Subject: Desktop robot arm for our courses

Hello,

We are a start-up that teaches robotics in schools and small workshops. We need a desktop robot arm with four powered axes and a two-jaw parallel gripper, strong enough to move real objects instead of foam blocks.

We expect to build ten a year. The first three should be in classrooms within eight weeks, and we will surely want changes after the first courses. Parts and material should cost no more than 1,200 euros an arm, without the control case.

The arm must carry 2 kg anywhere within its reach. From the shoulder axis to the middle of the grip we need at least 450 mm. The base should turn through at least 240 degrees, and any joint should swing through 90 degrees in 3 seconds. The gripper must take objects up to 32 mm wide.

Our benches have a steel plate with four M5 threaded holes, evenly spaced on a 162 mm circle. The fixed foot may cover 250 x 160 mm of the bench, plugs not counted. One teacher carries the arm from room to room, so it must stay under 7.5 kg.

The supply and drivers will stand in a separate case beside the arm. The supply is 36 V DC; the drivers can be chosen to suit your motors. All leads must unplug at the foot, and no plug may fit a wrong socket. When someone presses the stop button on the case, the arm must stand still and keep hold of its load.

It is used indoors, dry, at 15 to 30 °C, for up to four hours a day. It will often hold a load still for minutes while students discuss their code.

Please tell us openly where the design is weak.

Kind regards,
Course development

# The design

**What 2 kg at arm's length asks**

I make the upper arm 229.5 mm, the forearm 223 mm and the grip 50 mm beyond the wrist: 503 mm to the load. The worst pose is straight out and level.

- Shoulder: 2 x 9.81 x 0.503 = 9.9 N m. The links add an estimated 2.5, so about 12.4 N m.
- Elbow: 2 x 9.81 x 0.273 = 5.4 N m, about 5.8 with the forearm.
- Wrist: 2 x 9.81 x 0.050 = 1.0 N m.
- The base carries no weight in its turning direction, but is tilted by about 12 N m.

Students let the arm hold loads still, so the motors are warm for long periods. That matters for the plastics.

**Where the motors go**

Open-loop steppers hold a position without a feedback system, which suits the price. Three are the same 57 mm motor (2.4 N m, 1.2 kg); the wrist has a 42 mm one (0.55 N m).

| Choice | Taken | Rejected, and why |
|---|---|---|
| Elbow motor | along the upper arm, its middle 10 mm behind the shoulder axis | at the elbow: adds 1.2 x 9.81 x 0.24 = 2.8 N m, 15.2 in all, over the shoulder's rated 15; across the arm: 82 mm long, and the cheeks are 71.4 apart |
| Shoulder reduction | three belt stages, 12:1 | one 3:1 stage: to give 15 N m at half its holding torque, the motor needs 10 N m, some 5 kg at the same torque per kilogram, which breaks the mass limit; two stages: a 15:60 first stage has a wheel 95 mm across, and the drum's room is 59 high |
| Base bearing | six small ball bearings as rollers, and one thin bearing | a large slewing bearing: too much of 1,200 euros |
| Making | filament printing | moulding: 31 printed shapes, ten sets a year, eight weeks, changes expected |

**Torque, axis by axis**

| Axis | Reduction | Needed, N m | Rated, N m | Belt pull at rated |
|---|---|---|---|---|
| Base | 16:86 | acceleration only | 6 | 88 N on 7 mm |
| Shoulder | 15:30, 15:30, 14:42 | 12.4 | 15 | 449 N on 20 mm |
| Elbow | bevel 16:56, belt 14:35 | 5.8 | 7.5 | 269 N on 15 mm |
| Wrist | bevel 12:34, belt 14:28 | 1.0 and the hand | 1.4 | 63 N on 6 mm |

The last shoulder belt and the elbow belt are of a grade that bears 30 N per mm of width. They see 22 and 18. On a belt 9 mm wide the elbow would see 30, and 269 x 11 / 7.5 / 9 = 44 at its 11 N m peak, which could tear it and drop the load; 15 mm brings the peak down to 26. The fork's near side stands out 6 mm in a hood over this belt. At 45 degrees a second the shoulder motor turns at 45 x 12 / 6 = 90 rpm, slow enough for a stepper to keep its torque.

**A base held against tilting**

The bench bolts limit the ring. Their heads reach in to 81 - 4.25 = 76.75 mm from the axis, so a 100-tooth ring (79.6 mm) would cover them. I take 86 teeth, 68.4 mm. The motor stands beside the drum, shaft down, and the foot with its sockets is then 206 mm long. The shoulder motor sticks out of the turret and would strike it, so the base turns 270 degrees.

The rollers' hexagon has its sides 60 x cos 30° = 52 mm from the axis. A tilt of 12 N m lifts the ring with 12 / 0.052 = 230 N, less about 60 N of weight. An O-ring squeezed under the central bearing pulls down with an estimated 300 N, so the ring should stay on its rollers while the arm holds still. Braking at the shoulder's 20 N m peak lifts with 20 / 0.052 - 60 = 325 N, which is too much. The O-ring needs a thicker cord or a harder squeeze, and what creep in rubber and PETG leaves of its pull must be measured before release.

**A turret in two halves**

The near half carries the whole shoulder drive, so its belts can be laid and tensioned in the open. The far half then slides over the motor. Each belt has its own adjuster: the motor's slots, an eccentric axle, and an idler on a steel slide with a jack screw. The arm hangs between two 25 mm bearings.

**Right angles inside the links**

Motors that lie along the links need bevel gears. The elbow's pair is bought in steel. Its case holds motor and cross shaft together, and slides 1 mm each way to tension the belt without disturbing the mesh. The wrist's pair carries a quarter of that torque and is printed.

**A grip that holds by friction**

A standard servo drives two racks through an 11-tooth pinion, 13.75 mm across its pitch circle. Each jaw moves 17.2 mm, which takes 17.2 / 6.875 = 2.50 rad, 143 of the servo's 180 degrees. At a third of its stall, 0.8 N m, each jaw presses with 0.8 / 0.006875 / 2 = 58 N. At a friction of 0.3 that holds 2 x 58 x 0.3 = 35 N, against 20 N of load.

The load needs a friction of 20 / 2 / 58 = 0.17, and bare plastic on a smooth object may give no more. So each finger has a rubber pad, 3 mm thick and glued 1 mm deep into its face. That leaves 38.4 - 4 = 34.4 mm between the pads.

**Pieces, materials, processes**

| Pieces | Material | Process, and what it asks |
|---|---|---|
| Links, covers, base, ring, pulleys, hand, and all plastic pieces not named in the next row | PETG | filament printing; teeth and bearing seats upright, layers along the links; supports under the near cover, beside its hood |
| Motor bracket, turret halves, gear case, wrist motor plate, wrist pinion | ASA, for the motors' heat | filament printing |
| Shoulder axles, fork post, spacer, small pinions under high load | aluminium 6061 | turning; the pinions from pulley bar |
| Shoulder motor plate | aluminium 5052, 3 mm | laser cutting |
| Idler slide; roller race | stainless 304; 301 | laser cutting |
| Eccentric axle; guide rods | free-cutting steel; stainless 303 | turning |
| Grip pinion | brass | turning, broaching, hobbing |

The upper arm's covers are 300 mm long. Laid corner to corner they need 229.5 x cos 45° + 38.5 + 32.5 = 233 mm of bed. In plastic, screws go into brass inserts or nuts, so pieces can be changed after a course.

Bought: motors, two motor pinions, servo, four roller-lever home switches, six HTD 5M belts, 28 bearings, the steel bevel pair, rubber finger pads cut to outline, sockets and screws.

**Leads through turning joints**

Nine leads end at three sockets in the motor bracket: a 16 mm and a 20 mm one of eight pins, and a 16 mm one of seven. Seven leads lie once round the hub, where they wind in and out like a clock spring. They rise through the hub's 22.6 mm bore; those for elbow, forearm and hand pass the hollow far shoulder axle.

On the stop button the controller ramps the motors down, and half a second later a delayed relay in the case cuts the step signals, and only these; stopped dead in full swing, a loaded stepper can slip and let the arm fall. The shoulder has 20 - 12.4 = 7.6 N m left to brake load and links, about 0.6 kg m2, from 45 degrees a second, or 0.79 rad/s. That takes 0.6 x 0.79 / 7.6 = 0.06 s. Holding current then drops to 70 %: at the shoulder 2.4 x 3.1 / 4 x 12 x 0.7 = 15.6 N m, above the 12.4 needed. The servo stays powered.

**Order of assembly and service**

Hand, forearm, gear case and upper arm are built in turn, each from its open side. The finger pads are glued in after the grip pinion, which would strike the front one on its way in. The arm goes into the near turret half with belts and pulleys, then the motor, then the far half. The turret is screwed to the ring from below, through holes in the base, before the pan closes it. Getting at the shoulder belts means unscrewing the turret from below and taking the far half off again.

**Check against the brief**

| Target | Verdict |
|---|---|
| 2 kg anywhere in reach | motors and belts suffice by calculation; the last shoulder belt at its peak and the printed pieces to be tested; the O-ring's pull under the base bearing is too low for hard braking and must be raised |
| Reach 450 mm | met, 503 |
| Base 240 degrees | met, 270 |
| 90 degrees in 3 s | shoulder slowest, 2 s plus ramps; to be tested |
| Objects to 32 mm | met, 34.4 between the finger pads |
| Foot 250 x 160, bolt circle 162 | met, 206 x 136, holes 5.5 |
| Under 7.5 kg | estimated 6.5 kg, of which the steppers are 4.0; to be weighed |
| 36 V; leads unplug, plugs unlike | met; the case must also hold a 6.8 V converter for the servo, the battery and the delayed relay |
| Stop keeps the load | at rest by calculation; to be tested with the case, also from full speed |
| Four hours a day at 15 to 30 °C, long holds | motor heat to be tested, above all in the PETG links round the elbow and wrist motors, and in the servo during a long grip |
| Ten a year, first three in eight weeks | no moulds needed; delivery times, and the time for the battery below, to be confirmed |
| 1,200 euros | not costed, so still open: all pieces and bought parts must be priced before release; served by printing, belts instead of gearboxes, small rollers and one motor type used three times |

Weak spots:

- There are no brakes. If the mains fails, the arm sinks and the grip is lost. Relays in the case can short the shoulder and elbow windings to slow the fall, but not stop it. The case must have a battery that takes over the 36 V rail, the controller and these relays, and holds arm and grip until the load is set down; its size has to be worked out, from what the held motors, the servo and the controller draw and the minutes it takes to set the load down. Until then, holding the load through a mains failure is missed.
- There are no encoders, so lost steps go unnoticed until the next homing, and the controller's limits shift with them. Whether shoulder and elbow must have encoders is to be settled from loaded runs that count lost steps.
- The last shoulder belt bears 449 x 20 / 15 / 20 = 30 N per mm at the shoulder's 20 N m peak, all that it is rated for, and must be tested there.
- The controller alone limits the wrist and the elbow's straight end, and keeps the hand off the base. Over the base motor it must also keep the upper arm about 2 degrees above level, or the arm strikes the screws on the motor's rear cap.
- Oily or dusty objects may slip even from the rubber pads. Their friction has to be measured, and the pads ribbed if it falls below the 0.17 needed.

The battery and the stronger O-ring are not yet in the model that follows. The battery keeps a load from falling on someone, so it holds up the arm's release.

design.py (build123d, millimetres) builds the pieces and their assembly, and ends with product, the parts list, where each made piece names the folder of its shop programs. Its other words: bodies: what moves as one, the first standing still; joins: how the copies of a body hold; joints: a tree, each at 0 in the pose drawn; stops: copies that meet at the end of a range; couples: gears, screws, belts and cables; followers: pushed along until they touch; cables: drawn only; order: each copy with the way it comes from, and how far; show: about six seconds of the product at work; stands: false if it is held, hung or bolted down; mounted: what a wall, door or bench holds; yearly: how many are made in a year; spec: the ratings, loads, sizes and flows of such a product; drives: what moves each axis; tools: tool points with their payload. Part 1 of 5:

FILE: design.py
"""A printed four-axis desktop arm with a parallel gripper.

Each link is drawn in its own frame: origin on its joint, z along the link, y along the pitch axes.
"Near" is the -y side, "far" the +y side. Pairs of numbers are spans (from, to) or points on a face.
"""

import math
from functools import cache

from build123d import *


# ---------------------------------------------------------------- axes and pose
SHOULDER_Z = 170
UPPER_L = 229.5
FORE_L = 223
LEAN = 15.2  # upper arm, forward of upright
FOLD = 126.9  # forearm, from straight
BEND = 54.2  # hand, from in line with the forearm
BASE_RANGE = (-40, 230)  # beyond this the shoulder motor meets the base motor
LEAN_RANGE = (-30, 90)
FOLD_RANGE = (0, 146)
BEND_RANGE = (-90, 90)
OVERRUN = 2  # from each end of the base's and the shoulder's range to its hard stop

# ---------------------------------------------------------------- fits and standard parts
BED_ANGLE = 45
LEAD_IN = 0.5
PLAY = 0.15  # each side of a printed register
GAP = 0.4  # beside a turning piece
END_PLAY = 0.2
PRESS = 0.08  # a bearing in a printed seat, or on a printed journal
REAMED = 0.03  # a pin, axle or small bearing in a reamed hole
SLIP = 0.01  # off a turned journal
CLEAR = {2: 2.4, 3: 3.6, 4: 4.5, 5: 5.5}
POCKET = {2: 4.4, 3: 6.2, 4: 7.8, 5: 10.4}  # counterbores
CAP_HEAD = {2: (3.8, 1.5), 3: (5.5, 2.5), 4: (7, 3), 5: (8.5, 4)}  # ISO 4762: diameter, key
BUTTON_HEAD = {3: (5.7, 1.65, 2), 4: (7.6, 2.2, 2.5), 5: (9.5, 2.75, 3)}  # ISO 7380: diameter, height, key
SUNK_KEY = {3: 2, 4: 2.5, 5: 3}  # ISO 10642
SUNK = 2.24  # countersunk head over thread
NUT = {2: (4, 1.6), 3: (5.5, 2.4), 4: (7, 3.2), 5: (8, 2.5)}  # across flats, height; M5 is the thin nut
WASHER = {3: (3.2, 7, 0.5), 4: (4.3, 9, 0.8), 5: (5.3, 10, 1)}
SHIM = {5: (10, 0.5), 8: (14, 0.5), 10: (16, 1)}  # DIN 988: outside, thickness
STANDOFF = (5.5, 8, 6)  # M3: across flats, height, length of each thread
SPRING_PIN = (3, 20, 0.6, 0.36)  # ISO 8752: diameter, length, wall, slot
DOWEL_D, DOWEL_DEPTH = 4, 5
INSERT_L = {2: 4, 3: 4, 4: 6, 5: 7}  # heat-set; the hole is 1 over the thread
B685, B695, B6800, B6900, B6803, B6805, B6808 = (5, 11, 5), (5, 13, 4), (10, 19, 5), (10, 22, 6), (17, 26, 5), (25, 37, 7), (40, 52, 7)
HK0810 = (8, 12, 10)
NEEDLE_D, NEEDLE_N, CUP_WALL, CUP_SUNK = 1.5, 15, 0.5, 0.3
BALL_D = 3  # of the open 6808

# HTD 5M
PITCH, BELT_BACK, PITCH_DEPTH = 5, 1.17, 0.57
TOOTH_W, TOOTH_H = 2.9, 2.06
GROOVE_R, GROOVE_H, GROOVE_FLANK = 1.6, 2.2, 6
FLANGE_OVER, FLANGE_T, CONE_T, CONE_LAND = 1.4, 1, 1.8, 0.6

# NEMA 23, 82 long
M23_S, M23_L, M23_HOLES, M23_HOLE, M23_PILOT, M23_PILOT_H = 57, 82, 47.14, 5.1, 38.1, 1.6
M23_FLANGE, M23_CAP, M23_RIBS, M23_RIB_R, M23_CORE = 5, 10.5, 37, 4, 56
M23_SHAFT = (6.35, 21, 19)  # diameter, length, length of the flat
M23_TIES, M23_TIE_HEAD, M23_NOTCH = (14.5, 24.5), (5.5, 3.5), (5.5, 1.5, 1)  # screws through the stack; notches in the flange's edge
M23_STUDS, M23_STUD, M23_STUD_HEAD = 15.4, (3, 4.5), (5, 2.5)  # screws for an encoder
M23_SOCKET, M23_PLUG, M23_PLUG_Z, M23_LEAD_X = (5.4, 15.6, (-81, -72)), (3.8, 12.8, 1), (-78, -66), 31.2  # four ways, keyed by a bevel
FLAT = 0.5
# NEMA 17, 48 long
M17_S, M17_L, M17_HOLES, M17_THREAD, M17_PILOT, M17_PILOT_H = 42.3, 48, 31, 4.5, 22, 2
M17_FRONT, M17_REAR, M17_CORNER, M17_CORE, M17_LUG = 7.2, 7.8, 5.4, 50, (13, 2.5)
M17_SHAFT = (5, 24, 15)
M17_LEAD_Z, M17_TAIL = -42.5, (3, 10)
# aluminium motor pinions
PINION_HUB_D, PINION_HUB_L, PINION_FACE, PINION_NOSE, PINION_SCREW = 15, 6, 10.4, 0.7, 4
PINION_L = PINION_HUB_L + FLANGE_T + PINION_FACE
# standard servo, 25-tooth spline
SERVO_L, SERVO_W, SERVO_UP, SERVO_DOWN, SERVO_OFFSET = 40.4, 20, 10, 26.7, 10.1
SERVO_EARS, SERVO_EAR_T, SERVO_HOLES, SERVO_HOLE = 54.5, 2.5, (49.5, 10), 4.4
SERVO_COLLAR, SERVO_SPLINE, SPLINE_TEETH, SERVO_LEAD, SERVO_LEAD_Z = (13, 1.6), (5.9, 3.8), 25, (6, 4, 3.6), -22.2
SPLINE_DEPTH, SPLINE_PLAY = 0.25, 0.02
# roller-lever switch, 20 x 10, with 2.8 tabs
SWITCH_L, SWITCH_H, SWITCH_T, SWITCH_BELOW, SWITCH_HOLES, SWITCH_HOLE = 19.8, 10.2, 6.4, 2.9, 9.5, 2.35
LEVER_HINGE, LEVER_L, LEVER_W, LEVER_LIFT = (-8.6, 7.6), 16, 3.6, 12.5
LEVER_ROLLER, LEVER_RISE, LEVER_PRESS, PLUNGER_X = 4.8, 3.4, 2.8, -2.5  # it trips at 2.3 and bottoms at 3.4
SWITCH_SLIDE = 1  # each way in its slots: takes up the scatter of the trip point and of the printed cam
TERMINAL_X, TERMINAL, RECEPTACLE, TAB_GRIP = (-8, 0.8, 8), (0.5, 6.4, 2.8), (1.8, 11, 3.8), 0.04
BUMP_H, BUMP_R = 3, 6  # on each cam
# GX panel sockets: thread, front, back, flange, bore, pin circle, pin, cup, nut
GX16, GX20 = (16, 11.5, 7.5, 19, 13.2, 7.6, 1, 4.5, 18), (20, 13, 8.5, 24, 17, 11, 1.5, 5, 23)
GX_PLAY, GX_FLANGE_T, GX_NUT_T = 0.2, 2.5, 2
# the three differ in size or in pins, so that each takes its own plug only
SOCKET_KINDS = {"Socket": (GX16, 8), "Large socket": (GX20, 8), "Signal socket": (GX16, 7)}
# plug pairs in the leads of wrist motor and servo: the socket's width, height and length
MOTOR_PAIR, SERVO_PAIR, PAIR_WALL, PAIR_DEPTH, PAIR_PLUG_L = (7.6, 7.6, 17), (4.4, 10, 17), 0.8, 7, 14

# ---------------------------------------------------------------- base
DRUM_R = 68
BASE_H, BASE_WALL = 30.5, 5
LUG_R, LUG_T, LUG_TIP, LUG_ROOT, LUG_HOLE = 81, 10, 8, 11.5, 5.5
ROLLERS, ROLLER_Z, ROLLER_R, ROLLER_SEAT, ROLLER_NUT_R = 6, 25.5, (58, 62), 65, 54
ROLLER_BLOCK, RIB_T, RIB_ANGLES = ((47, 64), 20, 17), 3, (30, 150, 210, 270, 330)  # radii, width, underside
BASE_BEARING_Z, BASE_BOSS_D, BASE_LIP_D = 21.5, 62, 49
HUB_FLANGE, HUB_R, HUB_BORE, HUB_TOP, HUB_SCREW_R, HUB_SLIP = (15, 20), 25, 22.6, 36.1, 16, 0.1
HUB_SKIRT, HUB_WINDOW, HUB_KEY_W, KEY_PLAY = (26, 2.6), 14, 6, 0.05
O_RING_CORD = 2  # squeezed by a quarter under the bearing, it holds the ring on its rollers with about 300 N; 12 N m of tilt lift with 170
HUB_DRAW = 0.7  # the hub is short by what the deck and the ring give under that pull; its screws draw it home
STOP_ANGLE, STOP_R, STOP_LUG, SWITCH_SECTOR = 178, (30, 46), ((14, 10), (32, 3.5)), (76, 110)
RACE_R, RACE_T, RACE_PLAY = (57.5, 63), 0.8, 0.2
TIE_X, TIE_W, TIE_T, TIE_LOOP, TIE_HEAD = 58.5, 2.5, 1, (12.8, (3.2, 12.2)), (3.6, 5, 4.7)
BASE_CAM_ANGLE, BASE_SWITCH_SEAT = 84, 3.2  # where the switch's roller lies
CABLE_GATE = (18, 12.5)
PAN_T, PAN_SCREW_R, PAN_BOSS_D = 2.1, 59.5, 7.6
RING_TEETH, BASE_PINION_TEETH, BASE_BELT, BASE_BELT_W = 86, 16, 520, 7  # pinion and belt
RING_Z, RING_TEETH_Z, DRUM_Z = 32, 35.5, 43
RING_PILOT, RING_POCKET = (60, 1.2), (25, 45, 37)
TRENCH_ANGLE, TRENCH_W, TRENCH_END, TRENCH_Z = 25, 14, 58, 34.3
FOOT_R, FOOT_ANGLES, FOOT_H, FOOT_SEAT = 52.5, (40, 140, 220, 320), 10, 36.4  # turret screws
BASE_MOTOR_X, BRACKET_W, BRACKET_H, BRACKET_R, BRACKET_WALL, BRACKET_TOP = 98.7, 58, 47.5, 4, 3, 4
BRACKET_STEP, BRACKET_FRONT = 35, 71
BRACKET_SCREWS = [(-12, 17), (12, 17)]
IDLER_X, SHELF_Z, SHELF_X, IDLER_SLOT = 78.8, (25.9, 34.3), 88, (13.4, 16.2)
BASE_TYRE = (20, 7.4)  # as large as fits between ring, pinion and wall
REAR_SOCKETS, SIDE_SOCKET = [(-14.5, 15), (12.5, 15)], (96, 15)
LEAD_SLOT = (6, (26, 42))

# ---------------------------------------------------------------- turret
DECK_Z, DECK_T, DECK_EDGE, TURRET_WALL = 105, 3.2, 4.5, 4
CHEEK_R, CHEEK_SLANT, CHEEK_IN, CHEEK_OUT, CHEEK_EDGE = 37, 15, 35.7, 61, 4
JOIN_X, JOIN_Z, JOIN_SEAT, JOIN_MOUTH = 63.3, (52, 88), 7.6, (12, 20)
DOWEL_X, DOWEL_Z, DOWEL_BOSS = 62.5, 97.5, (4, 7)
SHOULDER_MOTOR, SHOULDER_MOTOR_Y = (6, 73), 11
MOUNT_T, MOUNT_X, MOUNT_HALF, MOUNT_EAR, MOUNT_WAIST, MOUNT_LUG = 3, (-53, 50), 24.2, 4.7, -46, (3.5, 9)
MOUNT_HOLE, PIVOT_HOLE, MOTOR_SLIDE, BAY_AIR, BAY_Y = 3.2, 5.2, 1.5, 2.5, 44
CABLE_SLOT_W = 19
CABLE_SLOT_TOP = 131  # under the shoulder's forward stop
STOP_BACK = (-2, 12)  # that stop's corner in the switch's pocket, from midway between the switch's screws
FAR_CAVITY, FAR_BOSS = (39, 58.6), (33, 52.6)
NEAR_WALL_Y, NEAR_CAVITY_R, NEAR_BOSS_D = -56.2, 35.3, 42
# three belt stages, 15:30, 15:30 and 14:42
SMALL_TEETH, WHEEL_TEETH, DRIVE_TEETH, SHOULDER_TEETH = 15, 30, 14, 42
SHORT_BELT, SHOULDER_BELT, STAGE_W = 200, 345, (9, 15, 20)
STAGE_Y = ((2, -8.4), (-17.2, -33.4), (-35.4, -55.9))  # the teeth of each stage
SECOND_AXLE, SECOND_AXLE_Y, WAIST_D, COLLAR_L = (6, 73.8), (-61.9, -11.9), 25, 7
ECCENTRIC, ECCENTRIC_HEX, ECCENTRIC_PIN, ECCENTRIC_THREAD, TAP_DRILL = 1, 13, (5, 20, 12), (11, 14), 4.2  # pin: diameter, length, depth in the turret
TOMMY = (2.5, 3, 210)  # hole in the flat that faces out between the standoffs: diameter, depth, angle
BRIDGE_Y, BRIDGE_POSTS, POST_D = (-10.5, -15.5), [(-20, 49.6), (36, 52), (36, 95)], 9
BUTTRESS_Y = -37  # from here the upper rear bridge post runs into the wall; the lower one does so over its whole length
SHOULDER_IDLER_Z, SHOULDER_ROLLER_D, SPACER = 117.5, 24, (5.2, 7, 7.5)
SLIDE_Y, SLIDE_H, SLIDE_R, SLIDE_SCREW_X, SLIDE_TRAVEL, SLIDE_END, SLIDE_BOSS_D, SLIDE_JACK_X = (-35, -31), 22, 3, (13.5, 36.5), 3.5, 7, 11, (-39, -31.4)
DECK_RIB = (-10, 6, 4.5)  # under the slide's front end: where it ends, width, depth
NEAR_BEARING_Y, FAR_BEARING_Y = -51.6, 44
AXLE_END_Y, AXLE_BORE, AXLE_MOUTH, AXLE_COLLAR = 33.4, 19, 1, (28.5, 1)
PULLEY_SCREW_R, PULLEY_SCREW_Y, PULLEY_RECESS_D = 24.5, -45, 44
SHOULDER_CAM_R, SHOULDER_CAM_ANGLE, CAM_SCREW_R, CAM_LUG, SHOULDER_SWITCH_SEAT = 26, -52, 19.5, (33, 13), 3.6  # lug: radius, half angle
CAM_SCREW_ANGLES = (45, 135, 225, 335)  # uneven: the cam goes on one way only

# ---------------------------------------------------------------- upper arm
UPPER_R, UPPER_HALF, UPPER_EDGE, UPPER_WALL = (38.5, 32.5), 35, 5, 3.5
UPPER_SEAM = UPPER_HALF - UPPER_EDGE
FORK_Z, FORK_HALF, LIP_X, LIP_Z = 110, 25, 27, 93
FLOOR_Z, BEAM_Z, BEAM_Y, BEAM_HALF = (99, 102), 108, (-15, 6), 18.5
EDGE_SCREW_Z, EDGE_SCREW_SEAT, EDGE_BOSS_D, EDGE_MOUTH = (0, 36, 76), 32, 7.2, 4
BACK_SCREW_Z, BACK_WALL_Z = 140, 145
EAR_SCREW_Z = 205  # far side only
TAB_SCREW, TAB_SEAT, TAB_T, TAB_W = (-21.3, 100.4), 29.5, 8, 12
ELBOW_MOTOR_Z, UPPER_HORN_Z, MOTOR_ROOM = 31, -24.3, 0.3
VENT_Z, VENT_W, VENT_HALF = (-12, 0, 12, 24), 7, 17  # in the back wall
PAD_Y, COVER_LIP, GROOVE_W, GROOVE_Y = 29, 2, 17, 33.4
GROOVE_WAY = [(0, -40), (0, 25), (15, 80), (15, 175), (0, UPPER_L)]
SWITCH_LEAD_SLOT = ((4, 12), (104, 113))
EAR_SKIN, EAR_RIM, EAR_PAD_R = -39, 2.9, 22.3
HOOD_HALF, HOOD_R, HOOD_EDGE = 41, (17.5, 32), 2  # over the elbow belt: its outside, and its radii round the belt's two axles
EAR_BELLY, EAR_POCKET = (172, 24.5), ((163, 9), (182, 12))  # place and radius: of the belt groove's middle, and of the ends of the rib's pocket
ELBOW_SWITCH, ELBOW_SWITCH_TILT, ELBOW_SWITCH_SEAT = (-21.5, 120), 59, 1.8
FOLD_STOP = (83, 10, 8, 0.2)  # from the elbow, square, height, gap at the range's end
# a bought steel bevel pair 16:56 and one belt 14:35
ELBOW_MODULE, ELBOW_BEVEL_TEETH, ELBOW_FACE, STEEL_MESH = 1, (16, 56), 8.7, (20, 0.1)  # mesh: pressure angle, backlash
ELBOW_PINION = (14, 36, 32.6)  # hub diameter, hub's back and set screw from the apex
ELBOW_WHEEL, ELBOW_WHEEL_BACK = (20, (6.6, 22), 16.5), 11  # hub diameter, its faces and its pin from the apex
ELBOW_TEETH, ELBOW_BELT, ELBOW_BELT_W, ELBOW_PULLEY_Y = 35, 445, 15, -38.7
# the gear case slides along the link with its motor to tension that belt
CASE_SLIDE, CASE_FLANGE, CASE_FRONT, CASE_Y, CASE_BOSS_D, CASE_TOP, CASE_BORE = 1, 6, -18, (-23, 4), 30, 91, 21
CASE_SCREWS, CASE_SCREW_SEAT, CASE_SLOT_W, ELBOW_JACKS = [(-9, 45), (-9, 85)], 32.8, 4.2, [(-11, -18), (11, -18)]
POST, POST_BAR_D, POST_PILOT, POST_EDGE, POST_THREAD, POST_DRILL, POST_SEAT, LAND_D = (0, 145), 14, 1, 0.3, 13.5, 16, 32, 8.6
ELBOW_SCREW_R, ELBOW_SCREW_ANGLES, ELBOW_DOWEL_ANGLES, ELBOW_WEB_Y = 19.3, (-20, 35, 145, 200), (7.5, 172.5), -26.5
JOURNAL_BORE, STUB_BORE = 6, 11  # in the elbow's near and far journal

# ---------------------------------------------------------------- forearm
FORE_R, FORE_HALF, FORE_WALL = (30, 27), 23.5, 3
FORE_SEAM = FORE_HALF - FORE_WALL
SLOT_Z, SLOT_HALF, SLOT_R = 190.5, 14.2, 41.8
WRIST_MOTOR_Z, FORE_HORN_Z, PLATE_T, PLATE_HALF, PLATE_RIB = -17, -19.8, 4, 23, (20, 3)
GUARD = (11, (11, 12.4), 29)  # half width, faces and height of the tongue between the leads and the pinion
FORE_SCREW_Z, FORE_SCREW_IN, FORE_BOSS_L = (4, 96, 172), 6.5, 8  # far side
FORE_BOSS_Y, FORE_BEARING_BOSS = -18.5, (30, 17)
FORE_LEAD, FORE_LEAD_D = (14, -5), 9  # y, z of the hole in the underside
MOTOR_PAIR_AT, SERVO_PAIR_AT, COLLAR_WALL, COLLAR_W = (-20.5, 12, 58), (21.5, 11, 118), 2, 8
# printed bevel pair 12:34, belt 14:28
WRIST_BEVEL_TEETH, PRESSURE_ANGLE, BACKLASH, HEEL = (12, 34), 25, 0.3, -1.55
WRIST_MODULE, WRIST_FACE, WRIST_WHEEL_BACK, WRIST_WHEEL_HUB, WRIST_APEX, WRIST_AXLE_Y = 1.5, 8, 13, (16, 4.1), 25.5, (-23.5, 6.5)
WRIST_PINION, WRIST_PINION_NUT = (17, 34.5, 31), 3.6
WRIST_TEETH, WRIST_BELT, WRIST_BELT_W, WRIST_PULLEY_Y = 28, 505, 6, 20.1
WRIST_SCREW_R, WRIST_SCREW_SUNK, WRIST_PILOT, WRIST_CAM_R = 14.5, 1.2, 0.8, 19.5
WRIST_SCREW_ANGLES = (45, 135, 225, 295)  # uneven: the cam goes on one way only
WRIST_SWITCH_SEAT, WRIST_IDLER_Y, WRIST_IDLER_Z, WRIST_TYRE = 1, -15.1, 68, (22, (-13.9, -20.1))
TENSION_SCREW = (-12.5, 53)  # y, z of the set screw in the top
TENSION_PIVOT, TENSION_Y, TENSION_R, TENSION_PAD, TENSION_BLOCK = (13, 98), (-13.5, -8.5), 5, (14.8, 18.8), (22.3, 9)

# ---------------------------------------------------------------- gripper
HAND_L, HAND_HALF, HAND_Z, HAND_END = 64, 13.8, (-3, 35), 25.5
HAND_WAIST_Z, HAND_KNEE_Z, HAND_PLATE, HAND_BEVEL = 22.5, 30.5, (41.2, -25), (1, 27.5)
SERVO_Z, FIT = -2, 0.25
RACK_Z, RACK_MODULE, GRIP_TEETH, GRIP_HUB_D = (15.5, 25), 1.25, 11, 10.4
RACK_TAIL = 12.3  # runs under the other finger and on into the frame's window, which keeps the jaw from cocking
RACK_X = ((-RACK_TAIL, 31.8), (-HAND_END, RACK_TAIL))  # front jaw, rear jaw
TAIL_RAMP = (4, 2)  # length and height: leads the tail of a tilted jaw in
ROD_D, ROD_L, ROD_EDGE, ROD_PLAY, ROD_SLOT, ROD_Y, ROD_Z = 3, 62, 0.3, 0.2, 0.6, 6.8, 30.7
FINGER_T, FINGER_HALF, FINGER_KNEE, FINGER_TIP, TIP_HALF = 6.3, 11.5, 50.3, 64.5, 6.8
GUSSET, GRIP_FLOOR_Z, KEEL_Y, KEEL_Z = (8, 2.5, 3.5), 8.4, 10.3, (11, 14.7)
GRIP_BORE, GRIP_FLOAT, ROD_KNURL = 7.2, 0.2, 4
LEAD_GROOVE = (-21.5, 4.2, 1.5)  # z, width and depth of the groove in which the servo's case traps its lead
JAW_TRAVEL = HAND_END - FINGER_T
GRIP_PAD, GRIP_PAD_T, GRIP_PAD_SUNK = [(10, 36), (10, 50), (5.7, 63)], 3, 1  # half the outline, thickness, depth in the finger
GRIP_TRAVEL = JAW_TRAVEL - GRIP_PAD_T + GRIP_PAD_SUNK  # until the pads meet

ADD, CUT = Mode.ADD, Mode.SUBTRACT
ON_AXIS = [(0, 0)]
ALL = (-300, 300)


# ================================================================ geometry that several pieces use
def polar(r, angle, centre=(0, 0)):
    return centre[0] + r * math.cos(math.radians(angle)), centre[1] + r * math.sin(math.radians(angle))


def both(half, middle=0):
    return middle - half, middle + half


def square(side, centre=(0, 0)):
    return [(x, y) for x in both(side / 2, centre[0]) for y in both(side / 2, centre[1])]


def place(axis, along, at=(0, 0), way=1, turn=0):
    """A frame on a line parallel to an axis, with its z along that axis (way 1) or against it (-1)."""
    a, b = at
    frames = {"x": ((along, a, b), (0, 1, 0), (way, 0, 0)), "y": ((a, along, b), (1, 0, 0), (0, way, 0)), "z": ((a, b, along), (1, 0, 0), (0, 0, way))}
    return Plane(*frames[axis]).location * Rot(0, 0, turn)


def side(y):
    """The sketch plane of a link's side: x across the link, y along it."""
    return Plane.XZ.offset(-y)


def rect(x, y, mode=ADD):
    with Locations((sum(x) / 2, sum(y) / 2)):
        Rectangle(abs(x[1] - x[0]), abs(y[1] - y[0]), mode=mode)


def block(x, y, z, mode=ADD):
    with Locations((sum(x) / 2, sum(y) / 2, sum(z) / 2)):
        Box(abs(x[1] - x[0]), abs(y[1] - y[0]), abs(z[1] - z[0]), mode=mode)


def slab(sketch, y, mode=ADD):
    """A side sketch, extruded over a span of y."""
    extrude(side(y[0]) * sketch, amount=abs(y[1] - y[0]), dir=(0, y[1] - y[0], 0), mode=mode)


def layer(sketch, z, mode=ADD):
    """A plan sketch, extruded over a span of z."""
    extrude(Plane.XY.offset(z[0]) * sketch, amount=abs(z[1] - z[0]), dir=(0, 0, z[1] - z[0]), mode=mode)


def revolved(profile):
    """A solid round z from (diameter, z) corners."""
    with BuildPart() as solid:
        with BuildSketch(Plane.XZ):
            Polygon(*[(d / 2, z) for d, z in profile], align=None)
        revolve(axis=Axis.Z)
    return solid.part


def round_feature(axis, profile, spots, mode):
    solid = revolved([(0, profile[0][1]), *profile, (0, profile[-1][1])])
    with Locations(*[place(axis, 0, spot) for spot in spots]):
        add(solid, mode=mode)


def toward(span, amount):
    return math.copysign(amount, span[1] - span[0])


def boss(axis, d, span, spots=ON_AXIS):
    round_feature(axis, [(d, span[0]), (d, span[1])], spots, ADD)


def bore(axis, d, span, spots=ON_AXIS):
    round_feature(axis, [(d, span[0]), (d, span[1])], spots, CUT)


def stub(axis, d, span, spots=ON_AXIS, lead=LEAD_IN):
    """A journal or pilot, from its root to its chamfered tip."""
    round_feature(axis, [(d, span[0]), (d, span[1] - toward(span, lead)), (d - 2 * lead, span[1])], spots, ADD)


def seat(axis, d, span, spots=ON_AXIS, lead=LEAD_IN):
    """A fitting bore, from its chamfered mouth to its floor."""
    round_feature(axis, [(d + 2 * lead, span[0]), (d, span[0] + toward(span, lead)), (d, span[1])], spots, CUT)


def bearing_seat(axis, bearing, mouth, floor, spot=(0, 0)):
    """Grips the outer ring; the floor is relieved under the inner one."""
    seat(axis, bearing[1] - PRESS, (mouth, floor), [spot])
    bore(axis, ring_face(bearing)[1], (mouth, floor + toward((mouth, floor), LEAD_IN)), [spot])


def journal(axis, bearing, root, shoulder, spot=(0, 0)):
    """A stub for the inner ring, on a shoulder that touches that ring only."""
    boss(axis, ring_face(bearing)[0], (root, shoulder), [spot])
    stub(axis, bearing[0], (shoulder, shoulder + toward((root, shoulder), bearing[2])), [spot])


def counterbore(axis, size, span, head, spots):
    """A screw's hole through a span, with a pocket from its start to the head's seat."""
    round_feature(axis, [(POCKET[size], span[0]), (POCKET[size], head), (CLEAR[size], head), (CLEAR[size], span[1])], spots, CUT)


def countersink(axis, size, span, spots, sunk=0):
    top, head = span[0] + toward(span, sunk), SUNK * size
    mouth = [(head, span[0])] if sunk else []
    round_feature(axis, [*mouth, (head, top), (CLEAR[size], top + toward(span, (head - CLEAR[size]) / 2)), (CLEAR[size], span[1])], spots, CUT)


def insert_hole(axis, size, mouth, way, spots, spare=1.5):
    bore(axis, size + 1, (mouth, mouth + way * (INSERT_L[size] + spare)), spots)


def hull(start, r0, end, r1):
    """Two circles and their common tangents."""
    heading = math.degrees(math.atan2(end[1] - start[1], end[0] - start[0]))
    spread = math.degrees(math.acos((r0 - r1) / math.dist(start, end)))
    left, right = heading + spread, heading - spread
    with BuildSketch() as outline:
        with BuildLine():
            ThreePointArc(polar(r0, left, start), polar(-r0, heading, start), polar(r0, right, start))
            Line(polar(r0, right, start), polar(r1, right, end))
            ThreePointArc(polar(r1, right, end), polar(r1, heading, end), polar(r1, left, end))
            Line(polar(r1, left, end), polar(r0, left, start))
        make_face()
    return outline.sketch


def slot(centre, travel, width, heading=0):
    """For a screw that may stand that far each way from the centre."""
    return hull(polar(-travel, heading, centre), width / 2, polar(travel, heading, centre), width / 2)


def sector(r, start, end, centre=(0, 0)):
    with BuildSketch() as fan:
        with BuildLine():
            Polyline(polar(r, end, centre), centre, polar(r, start, centre))
            ThreePointArc(polar(r, start, centre), polar(r, (start + end) / 2, centre), polar(r, end, centre))
        make_face()
    return fan.sketch


def ring_face(bearing):
    """Diameters up to which a shoulder touches the inner ring only, and from which the outer ring only."""
    d, outside, _ = bearing
    return d + 0.3 * (outside - d), outside - 0.3 * (outside - d)


# ================================================================ belts and gears
def pitch_r(teeth):
    return teeth * PITCH / (2 * math.pi)


def tip_r(teeth):
    return pitch_r(teeth) - PITCH_DEPTH


def belt_path(wheels):
    """For (x, y, pitch radius) in anticlockwise order, a negative radius being an idler on the belt's back:
    each wheel with the heading at which the belt arrives, its wrap, and the free run after it."""
    headings, runs = [], []
    for (x0, y0, r0), (x1, y1, r1) in zip(wheels, wheels[1:] + wheels[:1]):
        span = math.hypot(x1 - x0, y1 - y0)
        headings.append(math.atan2(y1 - y0, x1 - x0) + math.asin((r0 - r1) / span))
        runs.append(math.sqrt(span**2 - (r0 - r1) ** 2))
    wraps = [(headings[k] - headings[k - 1]) * math.copysign(1, w[2]) % math.tau * abs(w[2]) for k, w in enumerate(wheels)]
    return [(w, headings[k - 1], wraps[k], runs[k]) for k, w in enumerate(wheels)]


def belt_length(wheels):
    return sum(wrap + run for _, _, wrap, run in belt_path(wheels))


def belt_point(path, s, out):
    """The point s along the pitch line and out beyond it."""
    for (x, y, r), heading, wrap, run in path + path:
        if s <= wrap + run:
            a, on = heading + min(s, wrap) / r, max(s - wrap, 0)
            return x + (r + out) * math.sin(a) + on * math.cos(a), y - (r + out) * math.cos(a) + on * math.sin(a)
        s -= wrap + run


def taut(wheels_at, length, slack, tight):
    """The setting between slack and tight at which a belt of that length just fits."""
    for _ in range(40):
        middle = (slack + tight) / 2
        slack, tight = (middle, tight) if belt_length(wheels_at(middle)) < length else (slack, middle)
    return middle


def centres(big, small, length):
    return taut(lambda c: [(0, 0, pitch_r(big)), (c, 0, pitch_r(small))], length, pitch_r(big), length / 2)


def first_tooth(wheels, turn):
    """Where the belt's teeth start if the first wheel has a groove at that angle."""
    return (math.radians(turn + 90) - belt_path(wheels)[0][1]) * wheels[0][2] % PITCH


def pinion_turn(wheels, turn):
    """The angle at which the second toothed wheel then has a groove."""
    s = first_tooth(wheels, turn)
    for k, ((_, _, r), heading, wrap, run) in enumerate(belt_path(wheels)):
        if k and r > 0:
            return math.degrees(heading + s % PITCH / r) - 90
        s -= wrap + run


def belt(wheels, turn, width):
    path, start, length = belt_path(wheels), first_tooth(wheels, turn), belt_length(wheels)
    teeth, land = round(length / PITCH), 0.03 - PITCH_DEPTH
    back, inside, s = [], [], 0
    for _, _, wrap, run in path:
        a, b, c, d = (belt_point(path, s + k, BELT_BACK) for k in (0, wrap / 2, wrap, wrap + run))
        back += [Edge.make_three_point_arc(a, b, c), Edge.make_line(c, d)]
        s += wrap + run
    for k in range(teeth):
        s = start + k * length / teeth
        a, b, c, d = (belt_point(path, (s + along) % length, out) for along, out in ((-TOOTH_W / 2, land), (0, land - TOOTH_H), (TOOTH_W / 2, land), (length / teeth - TOOTH_W / 2, land)))
        inside += [Edge.make_three_point_arc(a, b, c), Edge.make_line(c, d)]
    with BuildPart() as loop:
        extrude(Face(Wire(back), [Wire(inside)]), amount=width, dir=(0, 0, 1))
    return loop.part


def pulley_outline(teeth, inset=0):
    """HTD 5M grooves, one of them on x: a round floor, and flanks that open."""
    floor = tip_r(teeth) - GROOVE_H + GROOVE_R
    groove = hull((floor, 0), GROOVE_R + inset, (floor + GROOVE_H, 0), GROOVE_R + inset + GROOVE_H * math.sin(math.radians(GROOVE_FLANK)))
    with BuildSketch() as rim:
        Circle(tip_r(teeth) - inset)
        with PolarLocations(0, teeth):
            add(groove, mode=CUT)
    return rim.sketch


def flange_d(teeth):
    return 2 * (tip_r(teeth) + FLANGE_OVER)


def tooth_gap(module, teeth, plane, size=1, mesh=(PRESSURE_ANGLE, BACKLASH)):
    """The space between two involute teeth, on a plane whose origin is the pitch point and whose x points outward."""
    r, alpha, backlash = module * teeth / 2, math.radians(mesh[0]), mesh[1]
    base, root, top = r * math.cos(alpha), r - 1.25 * module, r + 1.5 * module
    low = max(base + 0.02, root + 0.1 * module)

    def point(radius, hand):
        slope = math.acos(base / max(radius, low))
        a = (math.pi * module + backlash) / (4 * r) + math.tan(slope) - slope - math.tan(alpha) + alpha
        return plane.from_local_coords((radius * math.cos(a) - r, hand * radius * math.sin(a))) * size

    edges = [Edge.make_line(point(radius, 1), point(radius, -1)) for radius in (root, top)]
    for hand in (1, -1):
        edges += [Edge.make_line(point(root, hand), point(low, hand)), Edge.make_spline([point(low + (top - low) * k / 5, hand) for k in range(6)])]
    return Wire(edges)


def bevel_point(module, teeth, mate, height):
    """Diameter and z of the back cone, that high above the pitch circle."""
    cone = math.atan2(teeth, mate)
    return module * teeth + 2 * height * math.cos(cone), height * math.sin(cone) - module * mate / 2


def bevel_gear(module, teeth, mate, face, back=None, mesh=(PRESSURE_ANGLE, BACKLASH)):
    """A straight bevel gear under its apex at the origin. A wheel has a web to its back and a gap on x; a pinion a flat nose and a tooth on x."""
    r, h = module * teeth / 2, module * mate / 2
    cone = math.atan2(r, h)
    toe = 1 - face / math.hypot(r, h)
    tip, heel = (bevel_point(module, teeth, mate, height * module) for height in (1, HEEL))
    if back:
        blank = [(0, -back), (heel[0], -back), heel, tip, (toe * tip[0], toe * tip[1]), (toe * heel[0], toe * heel[1]), (0, toe * heel[1])]
    else:
        blank = [(0, heel[1]), heel, tip, (-tip[0] * toe * h / tip[1], -toe * h), (0, -toe * h)]
    back_cone = Plane((r, 0, -h), (math.cos(cone), 0, math.sin(cone)), (-math.sin(cone), 0, math.cos(cone)))
    gap = Solid.make_loft([tooth_gap(module, teeth / math.cos(cone), back_cone, size, mesh) for size in (1.04, toe - 0.06)], ruled=True)
    with BuildPart() as gear:
        add(revolved(blank))
        with PolarLocations(0, teeth, start_angle=0 if back else 180 / teeth):
            add(gap, mode=CUT)
    return gear.part


# ================================================================ places worked out from the sizes
SHOULDER = (0, SHOULDER_Z)
ELBOW = (0, UPPER_L)
WRIST = (0, FORE_L)


def idler_r(d):
    return -(d / 2 + BELT_BACK)


def base_wheels(y):
    near, far = ((IDLER_X, at, idler_r(BASE_TYRE[0])) for at in both(y))
    return [(0, 0, pitch_r(RING_TEETH)), near, (BASE_MOTOR_X, 0, pitch_r(BASE_PINION_TEETH)), far]


def shoulder_wheels(x):
    return [(*SHOULDER, pitch_r(SHOULDER_TEETH)), (x, SHOULDER_IDLER_Z, idler_r(SHOULDER_ROLLER_D)), (*SECOND_AXLE, pitch_r(DRIVE_TEETH))]


def wrist_wheels(x):
    return [(*WRIST, pitch_r(WRIST_TEETH)), (0, WRIST_APEX, pitch_r(DRIVE_TEETH)), (x, WRIST_IDLER_Z, idler_r(WRIST_TYRE[0]))]


BASE_IDLERS = [(IDLER_X, y) for y in both(taut(base_wheels, BASE_BELT, IDLER_SLOT[1], IDLER_SLOT[0]))]
SHOULDER_IDLER = (taut(shoulder_wheels, SHOULDER_BELT, -SHOULDER_ROLLER_D, 0), SHOULDER_IDLER_Z)
WRIST_IDLER = (taut(wrist_wheels, WRIST_BELT, WRIST_TYRE[0], 0), WRIST_IDLER_Z)
FIRST_AXLE = (SHOULDER_MOTOR[0] - centres(WHEEL_TEETH, SMALL_TEETH, SHORT_BELT), SHOULDER_MOTOR[1])
FIRST_PIVOT = (FIRST_AXLE[0], FIRST_AXLE[1] - ECCENTRIC)
CROSS_AXLE = (0, UPPER_L - centres(ELBOW_TEETH, DRIVE_TEETH, ELBOW_BELT))

BASE_WHEELS, SHOULDER_WHEELS, WRIST_WHEELS = base_wheels(BASE_IDLERS[1][1]), shoulder_wheels(SHOULDER_IDLER[0]), wrist_wheels(WRIST_IDLER[0])
SECOND_WHEELS = [(*SECOND_AXLE, pitch_r(WHEEL_TEETH)), (*FIRST_AXLE, pitch_r(SMALL_TEETH))]
FIRST_WHEELS = [(*FIRST_AXLE, pitch_r(WHEEL_TEETH)), (*SHOULDER_MOTOR, pitch_r(SMALL_TEETH))]
ELBOW_WHEELS = [(*ELBOW, pitch_r(ELBOW_TEETH)), (*CROSS_AXLE, pitch_r(DRIVE_TEETH))]

# each wheel stands so that its teeth mesh, from the joint back to the motor
ELBOW_RATIO, WRIST_RATIO = (wheel / pinion for pinion, wheel in (ELBOW_BEVEL_TEETH, WRIST_BEVEL_TEETH))
BASE_ROTOR_TURN = pinion_turn(BASE_WHEELS, 0)
SECOND_TURN = pinion_turn(SHOULDER_WHEELS, LEAN)
FIRST_TURN = pinion_turn(SECOND_WHEELS, SECOND_TURN)
SHOULDER_ROTOR_TURN = pinion_turn(FIRST_WHEELS, FIRST_TURN)
CROSS_TURN = pinion_turn(ELBOW_WHEELS, FOLD) % (360 / DRIVE_TEETH)
WRIST_WHEEL_TURN = pinion_turn(WRIST_WHEELS, BEND) % (360 / DRIVE_TEETH)
ELBOW_ROTOR_TURN = -(CROSS_TURN + 90) * ELBOW_RATIO % (360 / ELBOW_BEVEL_TEETH[0])
WRIST_ROTOR_TURN = (WRIST_WHEEL_TURN + 90) * WRIST_RATIO % (360 / WRIST_BEVEL_TEETH[0])

LEVER_TIP = polar(LEVER_RISE, LEVER_LIFT + 90, polar(LEVER_L, LEVER_LIFT, LEVER_HINGE))
SWITCH_SCREWS = [(x, 0) for x in both(SWITCH_HOLES / 2)]


def switch_at(frame, cam_r, angle):
    """A switch on the plane of a frame, whose roller lies at that angle and is pressed by the bump of a cam."""
    return frame * Rot(0, 0, angle + 90) * Pos(-LEVER_TIP[0], LEVER_PRESS - LEVER_ROLLER / 2 - cam_r - BUMP_H - LEVER_TIP[1])


BASE_SWITCH_Z = (sum(HUB_FLANGE) + SWITCH_T) / 2
BASE_SWITCH_AT = switch_at(place("z", BASE_SWITCH_Z, way=-1), HUB_R, -BASE_CAM_ANGLE)
SHOULDER_SWITCH_AT = switch_at(place("y", FAR_BEARING_Y, SHOULDER, -1), SHOULDER_CAM_R, SHOULDER_CAM_ANGLE)
ELBOW_SWITCH_AT = place("y", FORK_HALF, ELBOW_SWITCH, -1, ELBOW_SWITCH_TILT)
WRIST_SWITCH_AT = switch_at(place("y", FORE_SEAM, WRIST, -1), WRIST_CAM_R, -90)


def upper_half_depth(z):
    return UPPER_R[0] + (UPPER_R[1] - UPPER_R[0]) * z / UPPER_L


def fore_half_depth(z):
    return FORE_R[0] + (FORE_R[1] - FORE_R[0]) * z / FORE_L


ROLLER_ANGLES = [k * 360 / ROLLERS for k in range(ROLLERS)]
HUB_SCREWS = [polar(HUB_SCREW_R, TRENCH_ANGLE + 45 + 90 * k) for k in range(4)]
FOOT_SCREWS = [polar(FOOT_R, a) for a in FOOT_ANGLES]
PAN_SCREWS = [polar(PAN_SCREW_R, RIB_ANGLES[0] + 120 * k) for k in range(3)]
BASE_MOTOR_SCREWS = square(M23_HOLES, (BASE_MOTOR_X, 0))
BRACKET_X = both(BRACKET_W / 2, BASE_MOTOR_X)
BRACKET_INSERT_X = DRUM_R - 2.2
BASE_JACK = (IDLER_X, sum(SHELF_Z) / 2)
JOIN_SCREWS = [(x, z) for x in both(JOIN_X) for z in JOIN_Z]
DOWELS = [(x, DOWEL_Z) for x in both(DOWEL_X)]
CEILING_Z = DECK_Z - DECK_T
MOUNT_Y = SHOULDER_MOTOR_Y - MOUNT_T
MOUNT_SCREWS = [(x, z) for x in MOUNT_X for z in both(MOUNT_HALF, (DRUM_Z + CEILING_Z) / 2)]
SHOULDER_MOTOR_SCREWS = square(M23_HOLES, SHOULDER_MOTOR)
FIRST_PULLEY_Y = (STAGE_Y[0][0] + FLANGE_T, STAGE_Y[1][1] - COLLAR_L)
FIRST_BOSS_Y = FIRST_PULLEY_Y[1] - END_PLAY
ECCENTRIC_L, ECCENTRIC_JOURNAL = MOUNT_Y - FIRST_PULLEY_Y[1], FIRST_PULLEY_Y[0] - FIRST_PULLEY_Y[1]
TOMMY_Z = (ECCENTRIC_JOURNAL + LEAD_IN + ECCENTRIC_L) / 2
SECOND_PINION_Y = (STAGE_Y[1][0] + FLANGE_T, NEAR_WALL_Y + SHIM[8][1])
SECOND_PINION_L = SECOND_PINION_Y[0] - SECOND_PINION_Y[1]
SLIDE_SCREWS = [(x, SHOULDER_IDLER_Z) for x in SLIDE_SCREW_X]
SLIDE_X = (SHOULDER_IDLER[0] - SLIDE_END, SLIDE_SCREW_X[1] + SLIDE_TRAVEL + SLIDE_END)
SLIDE_JACK = (sum(SLIDE_Y) / 2, SHOULDER_IDLER_Z)
ROLLER_BEARING_Y = [SLIDE_Y[0] - SHIM[5][1] - k * (B695[2] + SPACER[2]) for k in (0, 1)]
PULLEY_SCREWS = [polar(PULLEY_SCREW_R, 60 * k) for k in range(6)]
CAM_SCREWS = [polar(CAM_SCREW_R, a) for a in CAM_SCREW_ANGLES]
EDGE_SCREWS = [(x, z) for z in EDGE_SCREW_Z for x in both(upper_half_depth(z) - UPPER_WALL)] + [(upper_half_depth(BACK_SCREW_Z) - UPPER_WALL, BACK_SCREW_Z)]
EAR_SCREWS = [(x, EAR_SCREW_Z) for x in both(upper_half_depth(EAR_SCREW_Z) - UPPER_WALL)]
BAY_X, BAY_Z = M23_S / 2 + MOTOR_ROOM, ELBOW_MOTOR_Z + CASE_FLANGE + 2 * CASE_SLIDE
CASE_FAR_Y = ELBOW_WHEEL[1][0] - SHIM[10][1]
ELBOW_BEARING_Y = ELBOW_WEB_Y - 1
ELBOW_SCREWS = [polar(ELBOW_SCREW_R, a) for a in ELBOW_SCREW_ANGLES]
ELBOW_DOWELS = [polar(ELBOW_SCREW_R, a) for a in ELBOW_DOWEL_ANGLES]
FORE_SCREWS = [(x, z) for z in FORE_SCREW_Z for x in both(fore_half_depth(z) - FORE_SCREW_IN)]
WRIST_SCREWS = [polar(WRIST_SCREW_R, a) for a in WRIST_SCREW_ANGLES]
SERVO_SCREWS = [(x, y) for x in both(SERVO_HOLES[0] / 2) for y in both(SERVO_HOLES[1] / 2)]
RODS = [(y, ROD_Z) for y in both(ROD_Y)]
GRIP_R = RACK_MODULE * GRIP_TEETH / 2
SPLINE_TOP = SERVO_Z + SERVO_UP + SERVO_COLLAR[1] + SERVO_SPLINE[1]
GRIP_HUB_Z = SPLINE_TOP - SERVO_SPLINE[1] + GRIP_FLOAT
POST_L = 2 * (FORK_HALF + POST_PILOT)
# the elbow's pinion shaft, from its toothed end
SHAFT_TEETH_L, SHAFT_SHOULDER, SHAFT_PIN, SHAFT_L = (y - ELBOW_PULLEY_Y for y in (CASE_Y[0] - GAP, CASE_Y[0], ELBOW_WHEEL[2], ELBOW_WHEEL[1][1]))
NEAR_AXLE_L, FAR_AXLE_L = B6805[2] - NEAR_BEARING_Y - AXLE_END_Y, B6805[2] + FAR_BEARING_Y - AXLE_END_Y
NEAR_COLLAR_Y, FAR_COLLAR_Y = NEAR_BEARING_Y + AXLE_COLLAR[1], FAR_BEARING_Y - AXLE_COLLAR[1]


def switch_slots(at, seat_depth, depth):
    """For a switch's screws, along the way its roller is pressed; behind the seat they widen for heads or nuts, which can't turn there."""
    with BuildPart() as slots:
        for x, y in SWITCH_SCREWS:
            layer(slot((x, y), SWITCH_SLIDE, CLEAR[2], 90), (0, -seat_depth))
            block(both(NUT[2][0] / 2 + PLAY, x), both(NUT[2][0] / math.sqrt(3) + SWITCH_SLIDE, y), (-seat_depth, -depth))
    with Locations(at):
        add(slots.part, mode=CUT)


def cam_disc(r, angle):
    with BuildSketch() as disc:
        Circle(r)
        with Locations(polar(r + BUMP_H - BUMP_R, angle)):
            Circle(BUMP_R)
    return disc.sketch


# ================================================================ base
def stop_lug(angle):
    (root, root_r), (tip, tip_r) = STOP_LUG
    return hull(polar(root, angle), root_r, polar(tip, angle), tip_r)


def make_base():
    inside, under = DRUM_R - BASE_WALL, BASE_H - BASE_WALL
    radii, width, bottom = ROLLER_BLOCK
    with BuildPart() as pocket:  # for a roller, with a land against each side of its inner ring
        block((ROLLER_R[0] - LEAD_IN, ROLLER_R[1] + LEAD_IN), both(B695[1] / 2 + 0.8), (ROLLER_Z - B695[1] / 2 - 0.8, BASE_H))
        for span in ((ROLLER_R[0] - LEAD_IN, ROLLER_R[0]), (ROLLER_R[1], ROLLER_R[1] + LEAD_IN)):
            bore("x", ring_face(B695)[1] - 1.5, span, [(0, ROLLER_Z)])
        boss("x", POCKET[5], (ROLLER_SEAT, DRUM_R + 1), [(0, ROLLER_Z)])
        boss("x", B695[0] + 0.2, (radii[0] + 1, ROLLER_SEAT), [(0, ROLLER_Z)])
        block((ROLLER_NUT_R - NUT[5][1] - 2 * PLAY, ROLLER_NUT_R), both(NUT[5][0] / 2 + PLAY), (ROLLER_Z - NUT[5][0] / math.sqrt(3) - PLAY, BASE_H))
    first, last = STOP_ANGLE + BASE_RANGE[0] - OVERRUN, STOP_ANGLE + BASE_RANGE[1] + OVERRUN - 360
    with BuildSketch() as stops:  # the hub's lug meets these past each end of the range; the switch lies between them
        add(sector(STOP_R[1], last + 3, SWITCH_SECTOR[0]))
        add(sector(STOP_R[1], SWITCH_SECTOR[1], first - 3))
        Circle(STOP_R[0], mode=CUT)
        for end in (first, last):
            add(stop_lug(end), mode=CUT)
    with BuildPart() as base:
        boss("z", 2 * DRUM_R, (0, BASE_H))
        with BuildSketch():
            with PolarLocations(0, 4, start_angle=45):
                add(hull((inside, 0), LUG_ROOT, (LUG_R, 0), LUG_TIP))
            with PolarLocations(LUG_R, 4, start_angle=45):
                Circle(LUG_HOLE / 2, mode=CUT)
        extrude(amount=LUG_T)
        bore("z", 2 * inside, (0, under))
        boss("z", BASE_BOSS_D, (BASE_BEARING_Z, under))
        with PolarLocations(0, ROLLERS):
            block((radii[0], radii[1]), both(width / 2), (bottom, under))
        with Locations(*[Rot(0, 0, a) for a in RIB_ANGLES]):
            block((BASE_BOSS_D / 2 - 1, inside + 1), both(RIB_T / 2), (bottom, under))
        bore("z", 2 * (sum(STOP_LUG[1]) + 1), (bottom, BASE_BEARING_Z))  # the hub's lug sweeps under the ribs
        boss("z", PAN_BOSS_D, (PAN_T, under), PAN_SCREWS)
        insert_hole("z", 3, PAN_T, 1, PAN_SCREWS)
        layer(stops.sketch, (HUB_FLANGE[0], under))
        tie_z = TIE_LOOP[1][1]  # saddle for the tie that takes the leads' pull off the sockets
        block((TIE_X - 3.5, inside + 1), both(4), (tie_z - 2, bottom))
        block(both((TIE_W + 1) / 2, TIE_X), both(4), (tie_z, tie_z + TIE_T + 1), CUT)
        with Locations(BASE_SWITCH_AT):
            block(both(SWITCH_L / 2 - 1), both(SWITCH_BELOW + 2.5), (0, BASE_SWITCH_Z - under))
        block(both(RIB_T / 2), (STOP_R[1], inside + 1), (BASE_SWITCH_Z, under))  # braces the switch's seat
        switch_slots(BASE_SWITCH_AT, BASE_SWITCH_SEAT, BASE_H - BASE_SWITCH_Z)
        for y, z in BRACKET_SCREWS:
            block((BRACKET_INSERT_X - 10, inside), both(5, y), (z - 5, under))
        insert_hole("x", 5, DRUM_R, -1, BRACKET_SCREWS, spare=3.7)
        block((inside - 3, DRUM_R), both(CABLE_GATE[0] / 2), (0, CABLE_GATE[1]), CUT)
        seat("z", B6808[1] - PRESS, (BASE_BEARING_Z, BASE_BEARING_Z + B6808[2]))
        bore("z", BASE_LIP_D, (BASE_BEARING_Z, BASE_H))
        bore("z", POCKET[4] + 1, (bottom, BASE_H), FOOT_SCREWS)  # the turret's screws go in through these
        with PolarLocations(0, ROLLERS):
            add(pocket.part, mode=CUT)
    return base.part


def make_base_pan():
    """Shuts the base from below; the leads' loop lies on it."""
    with BuildPart() as pan:
        boss("z", 2 * (DRUM_R - BASE_WALL - PLAY), (0, PAN_T))
        countersink("z", 3, (0, PAN_T), PAN_SCREWS)
    return pan.part

def make_motor_bracket():
    half, under = BRACKET_W / 2, BRACKET_H - BRACKET_TOP
    inner = half - BRACKET_WALL
    gate, key = CABLE_GATE[0] / 2 - PLAY, 1.6
    with BuildPart() as bracket:
        with BuildSketch():
            with Locations((BASE_MOTOR_X, 0)):
                RectangleRounded(BRACKET_W, BRACKET_W, BRACKET_R)
        extrude(amount=BRACKET_H)
        block((DRUM_R - 8, BASE_MOTOR_X), both(half), (0, BRACKET_STEP))
        block((BRACKET_FRONT, BRACKET_X[1] - BRACKET_WALL), both(inner), (0, under), CUT)
        block((0, BRACKET_FRONT), both(inner), (SHELF_Z[1], under), CUT)  # the belt's way in
        block((BRACKET_FRONT, SHELF_X), both(inner), SHELF_Z)
        bore("z", flange_d(BASE_PINION_TEETH) + 3, SHELF_Z, [(BASE_MOTOR_X, 0)])
        bore("z", 2 * DRUM_R, (0, BASE_H))
        bore("z", 2 * (DRUM_R + 2 * GAP), (BASE_H, BRACKET_H))
        block((DRUM_R - BASE_WALL + 1, BRACKET_FRONT), both(gate), (0, CABLE_GATE[1] - PLAY))  # keys into the base
        block((0, BRACKET_FRONT), both(gate - key), (0, CABLE_GATE[1] - PLAY - key), CUT)
        bore("x", CLEAR[5], (DRUM_R - 8, BRACKET_FRONT), BRACKET_SCREWS)
        seat("z", M23_PILOT + 2 * PLAY, (BRACKET_H, under), [(BASE_MOTOR_X, 0)])
        bore("z", 5, (BRACKET_H, under), BASE_MOTOR_SCREWS)
        bore("z", BASE_TYRE[0] + GAP, (SHELF_Z[1], under), [(IDLER_X, IDLER_SLOT[1])])
        # the belt holds the near idler against the end of its slot; a set screw pushes the far one in
        for span in (IDLER_SLOT, (-IDLER_SLOT[0], BASE_IDLERS[0][1])):
            start, end = ((IDLER_X, y) for y in span)
            layer(hull(start, CLEAR[5] / 2, end, CLEAR[5] / 2), SHELF_Z, CUT)
            with BuildSketch(Plane.XY.offset(under)):  # keeps the idler's nut from turning
                with Locations(start, end):
                    RegularPolygon(NUT[5][0] / 2 + PLAY, 6, major_radius=False, rotation=30)
                rect(both(NUT[5][0] / 2 + PLAY, IDLER_X), span)
                rect((IDLER_X, BASE_MOTOR_X), both(1.3, span[0] - math.copysign(2.3, span[0])))  # leaves no sliver against the pilot
            extrude(amount=BRACKET_TOP, mode=CUT)
        bore("y", CLEAR[4], (IDLER_SLOT[1], half), [BASE_JACK])
        insert_hole("y", 4, half, -1, [BASE_JACK], spare=0)
        for size, spot in zip((GX16, GX20), REAR_SOCKETS):  # the driver reaches the bracket's screws through these
            bore("x", size[0] + GX_PLAY, (BASE_MOTOR_X + inner, BRACKET_X[1]), [spot])
        bore("y", GX16[0] + GX_PLAY, (inner, half), [SIDE_SOCKET])
        block((BASE_MOTOR_X + inner, BRACKET_X[1]), both(LEAD_SLOT[0] / 2), LEAD_SLOT[1], CUT)
    return bracket.part


def make_base_tyre():
    d, width = BASE_TYRE
    with BuildPart() as tyre:
        boss("z", d, both(width / 2))
        for span in (both(width / 2), both(-width / 2)):
            seat("z", B695[1] - REAMED, span, lead=0.3)
    return tyre.part


def hub_keys(play=0):
    """Two unlike keys across the hub's top, one of them the floor of the leads' trench."""
    with BuildPart() as keys:
        with Locations(Rot(0, 0, TRENCH_ANGLE)):
            block((0, HUB_R), both(TRENCH_W / 2 + play), (RING_Z - play, HUB_TOP))
            block((-HUB_R, 0), both(HUB_KEY_W / 2 + play), (RING_Z - play, HUB_TOP))
    return keys.part


def make_base_hub():
    """Screwed hard into the ring, which springs ring and deck towards each other; its flange squeezes the O-ring against the bearing."""
    (skirt_d, skirt_z), top = HUB_SKIRT, HUB_TOP - HUB_DRAW
    with BuildPart() as hub:
        with BuildSketch(Plane.XY.offset(HUB_FLANGE[0])):
            add(cam_disc(HUB_R, BASE_CAM_ANGLE - BASE_RANGE[0]))
            add(stop_lug(STOP_ANGLE))
        extrude(amount=HUB_FLANGE[1] - HUB_FLANGE[0])
        stub("z", B6808[0] - HUB_SLIP, (HUB_FLANGE[1], top))
        boss("z", skirt_d, (skirt_z, HUB_FLANGE[0]))  # its window takes the leads round with the turret
        block((0, skirt_d), both(HUB_WINDOW / 2), (skirt_z, HUB_FLANGE[0]), CUT)
        bore("z", HUB_BORE, (skirt_z, top))
        add(Pos(0, 0, -HUB_DRAW) * hub_keys(KEY_PLAY), mode=CUT)
        bore("z", CLEAR[3], (HUB_FLANGE[0], top), HUB_SCREWS)
    return hub.part


def make_base_ring():
    inner, outer, floor = RING_POCKET
    with BuildPart() as ring:
        boss("z", 2 * DRUM_R, (RING_Z, RING_TEETH_Z))
        layer(pulley_outline(RING_TEETH), (RING_TEETH_Z, DRUM_Z))
        stub("z", 2 * (DRUM_R - TURRET_WALL), (DRUM_Z, DRUM_Z + RING_PILOT[1]))
        bore("z", 2 * RING_PILOT[0], (DRUM_Z, DRUM_Z + RING_PILOT[1]))
        with BuildSketch(Plane.XY.offset(floor)):
            for start in range(TRENCH_ANGLE + 30, TRENCH_ANGLE + 330, 60):
                add(sector(outer, start + 4, start + 56))
            Circle(inner, mode=CUT)
        extrude(amount=DRUM_Z - floor, mode=CUT)
        seat("z", B6808[0] + HUB_SLIP, (RING_Z, HUB_TOP))
        add(hub_keys())
        with BuildSketch(Plane.XY.offset(TRENCH_Z)):
            Rectangle(TRENCH_END, TRENCH_W, rotation=TRENCH_ANGLE, align=(Align.MIN, Align.CENTER))
        extrude(amount=DRUM_Z - TRENCH_Z, mode=CUT)
        bore("z", HUB_BORE, (RING_Z, DRUM_Z))
        insert_hole("z", 3, HUB_TOP, 1, HUB_SCREWS)
        counterbore("z", 4, (RING_Z, DRUM_Z), FOOT_SEAT, FOOT_SCREWS)
        add(tube(2 * (RACE_R[0] - RACE_PLAY), 2 * (RACE_R[1] + RACE_PLAY), (RING_Z, RING_Z + RACE_T)), mode=CUT)
    return ring.part


def make_roller_race():
    """Lies in the ring's underside, so that the rollers run on steel."""
    with BuildPart() as race:
        with BuildSketch():
            Circle(RACE_R[1])
            Circle(RACE_R[0], mode=CUT)
        extrude(amount=RACE_T)
    return race.part


# ================================================================ turret
def cheek_outline(inset=0):
    slant, r, low = math.radians(CHEEK_SLANT), CHEEK_R - inset, DECK_Z - 15
    x, z = polar(r, CHEEK_SLANT, SHOULDER)
    foot = x + (z - low) * math.tan(slant)
    with BuildSketch() as outline:
        with BuildLine():
            Polyline((-x, z), (-foot, low), (foot, low), (x, z))
            ThreePointArc((x, z), (0, SHOULDER_Z + r), (-x, z))
        make_face()
    return outline.sketch
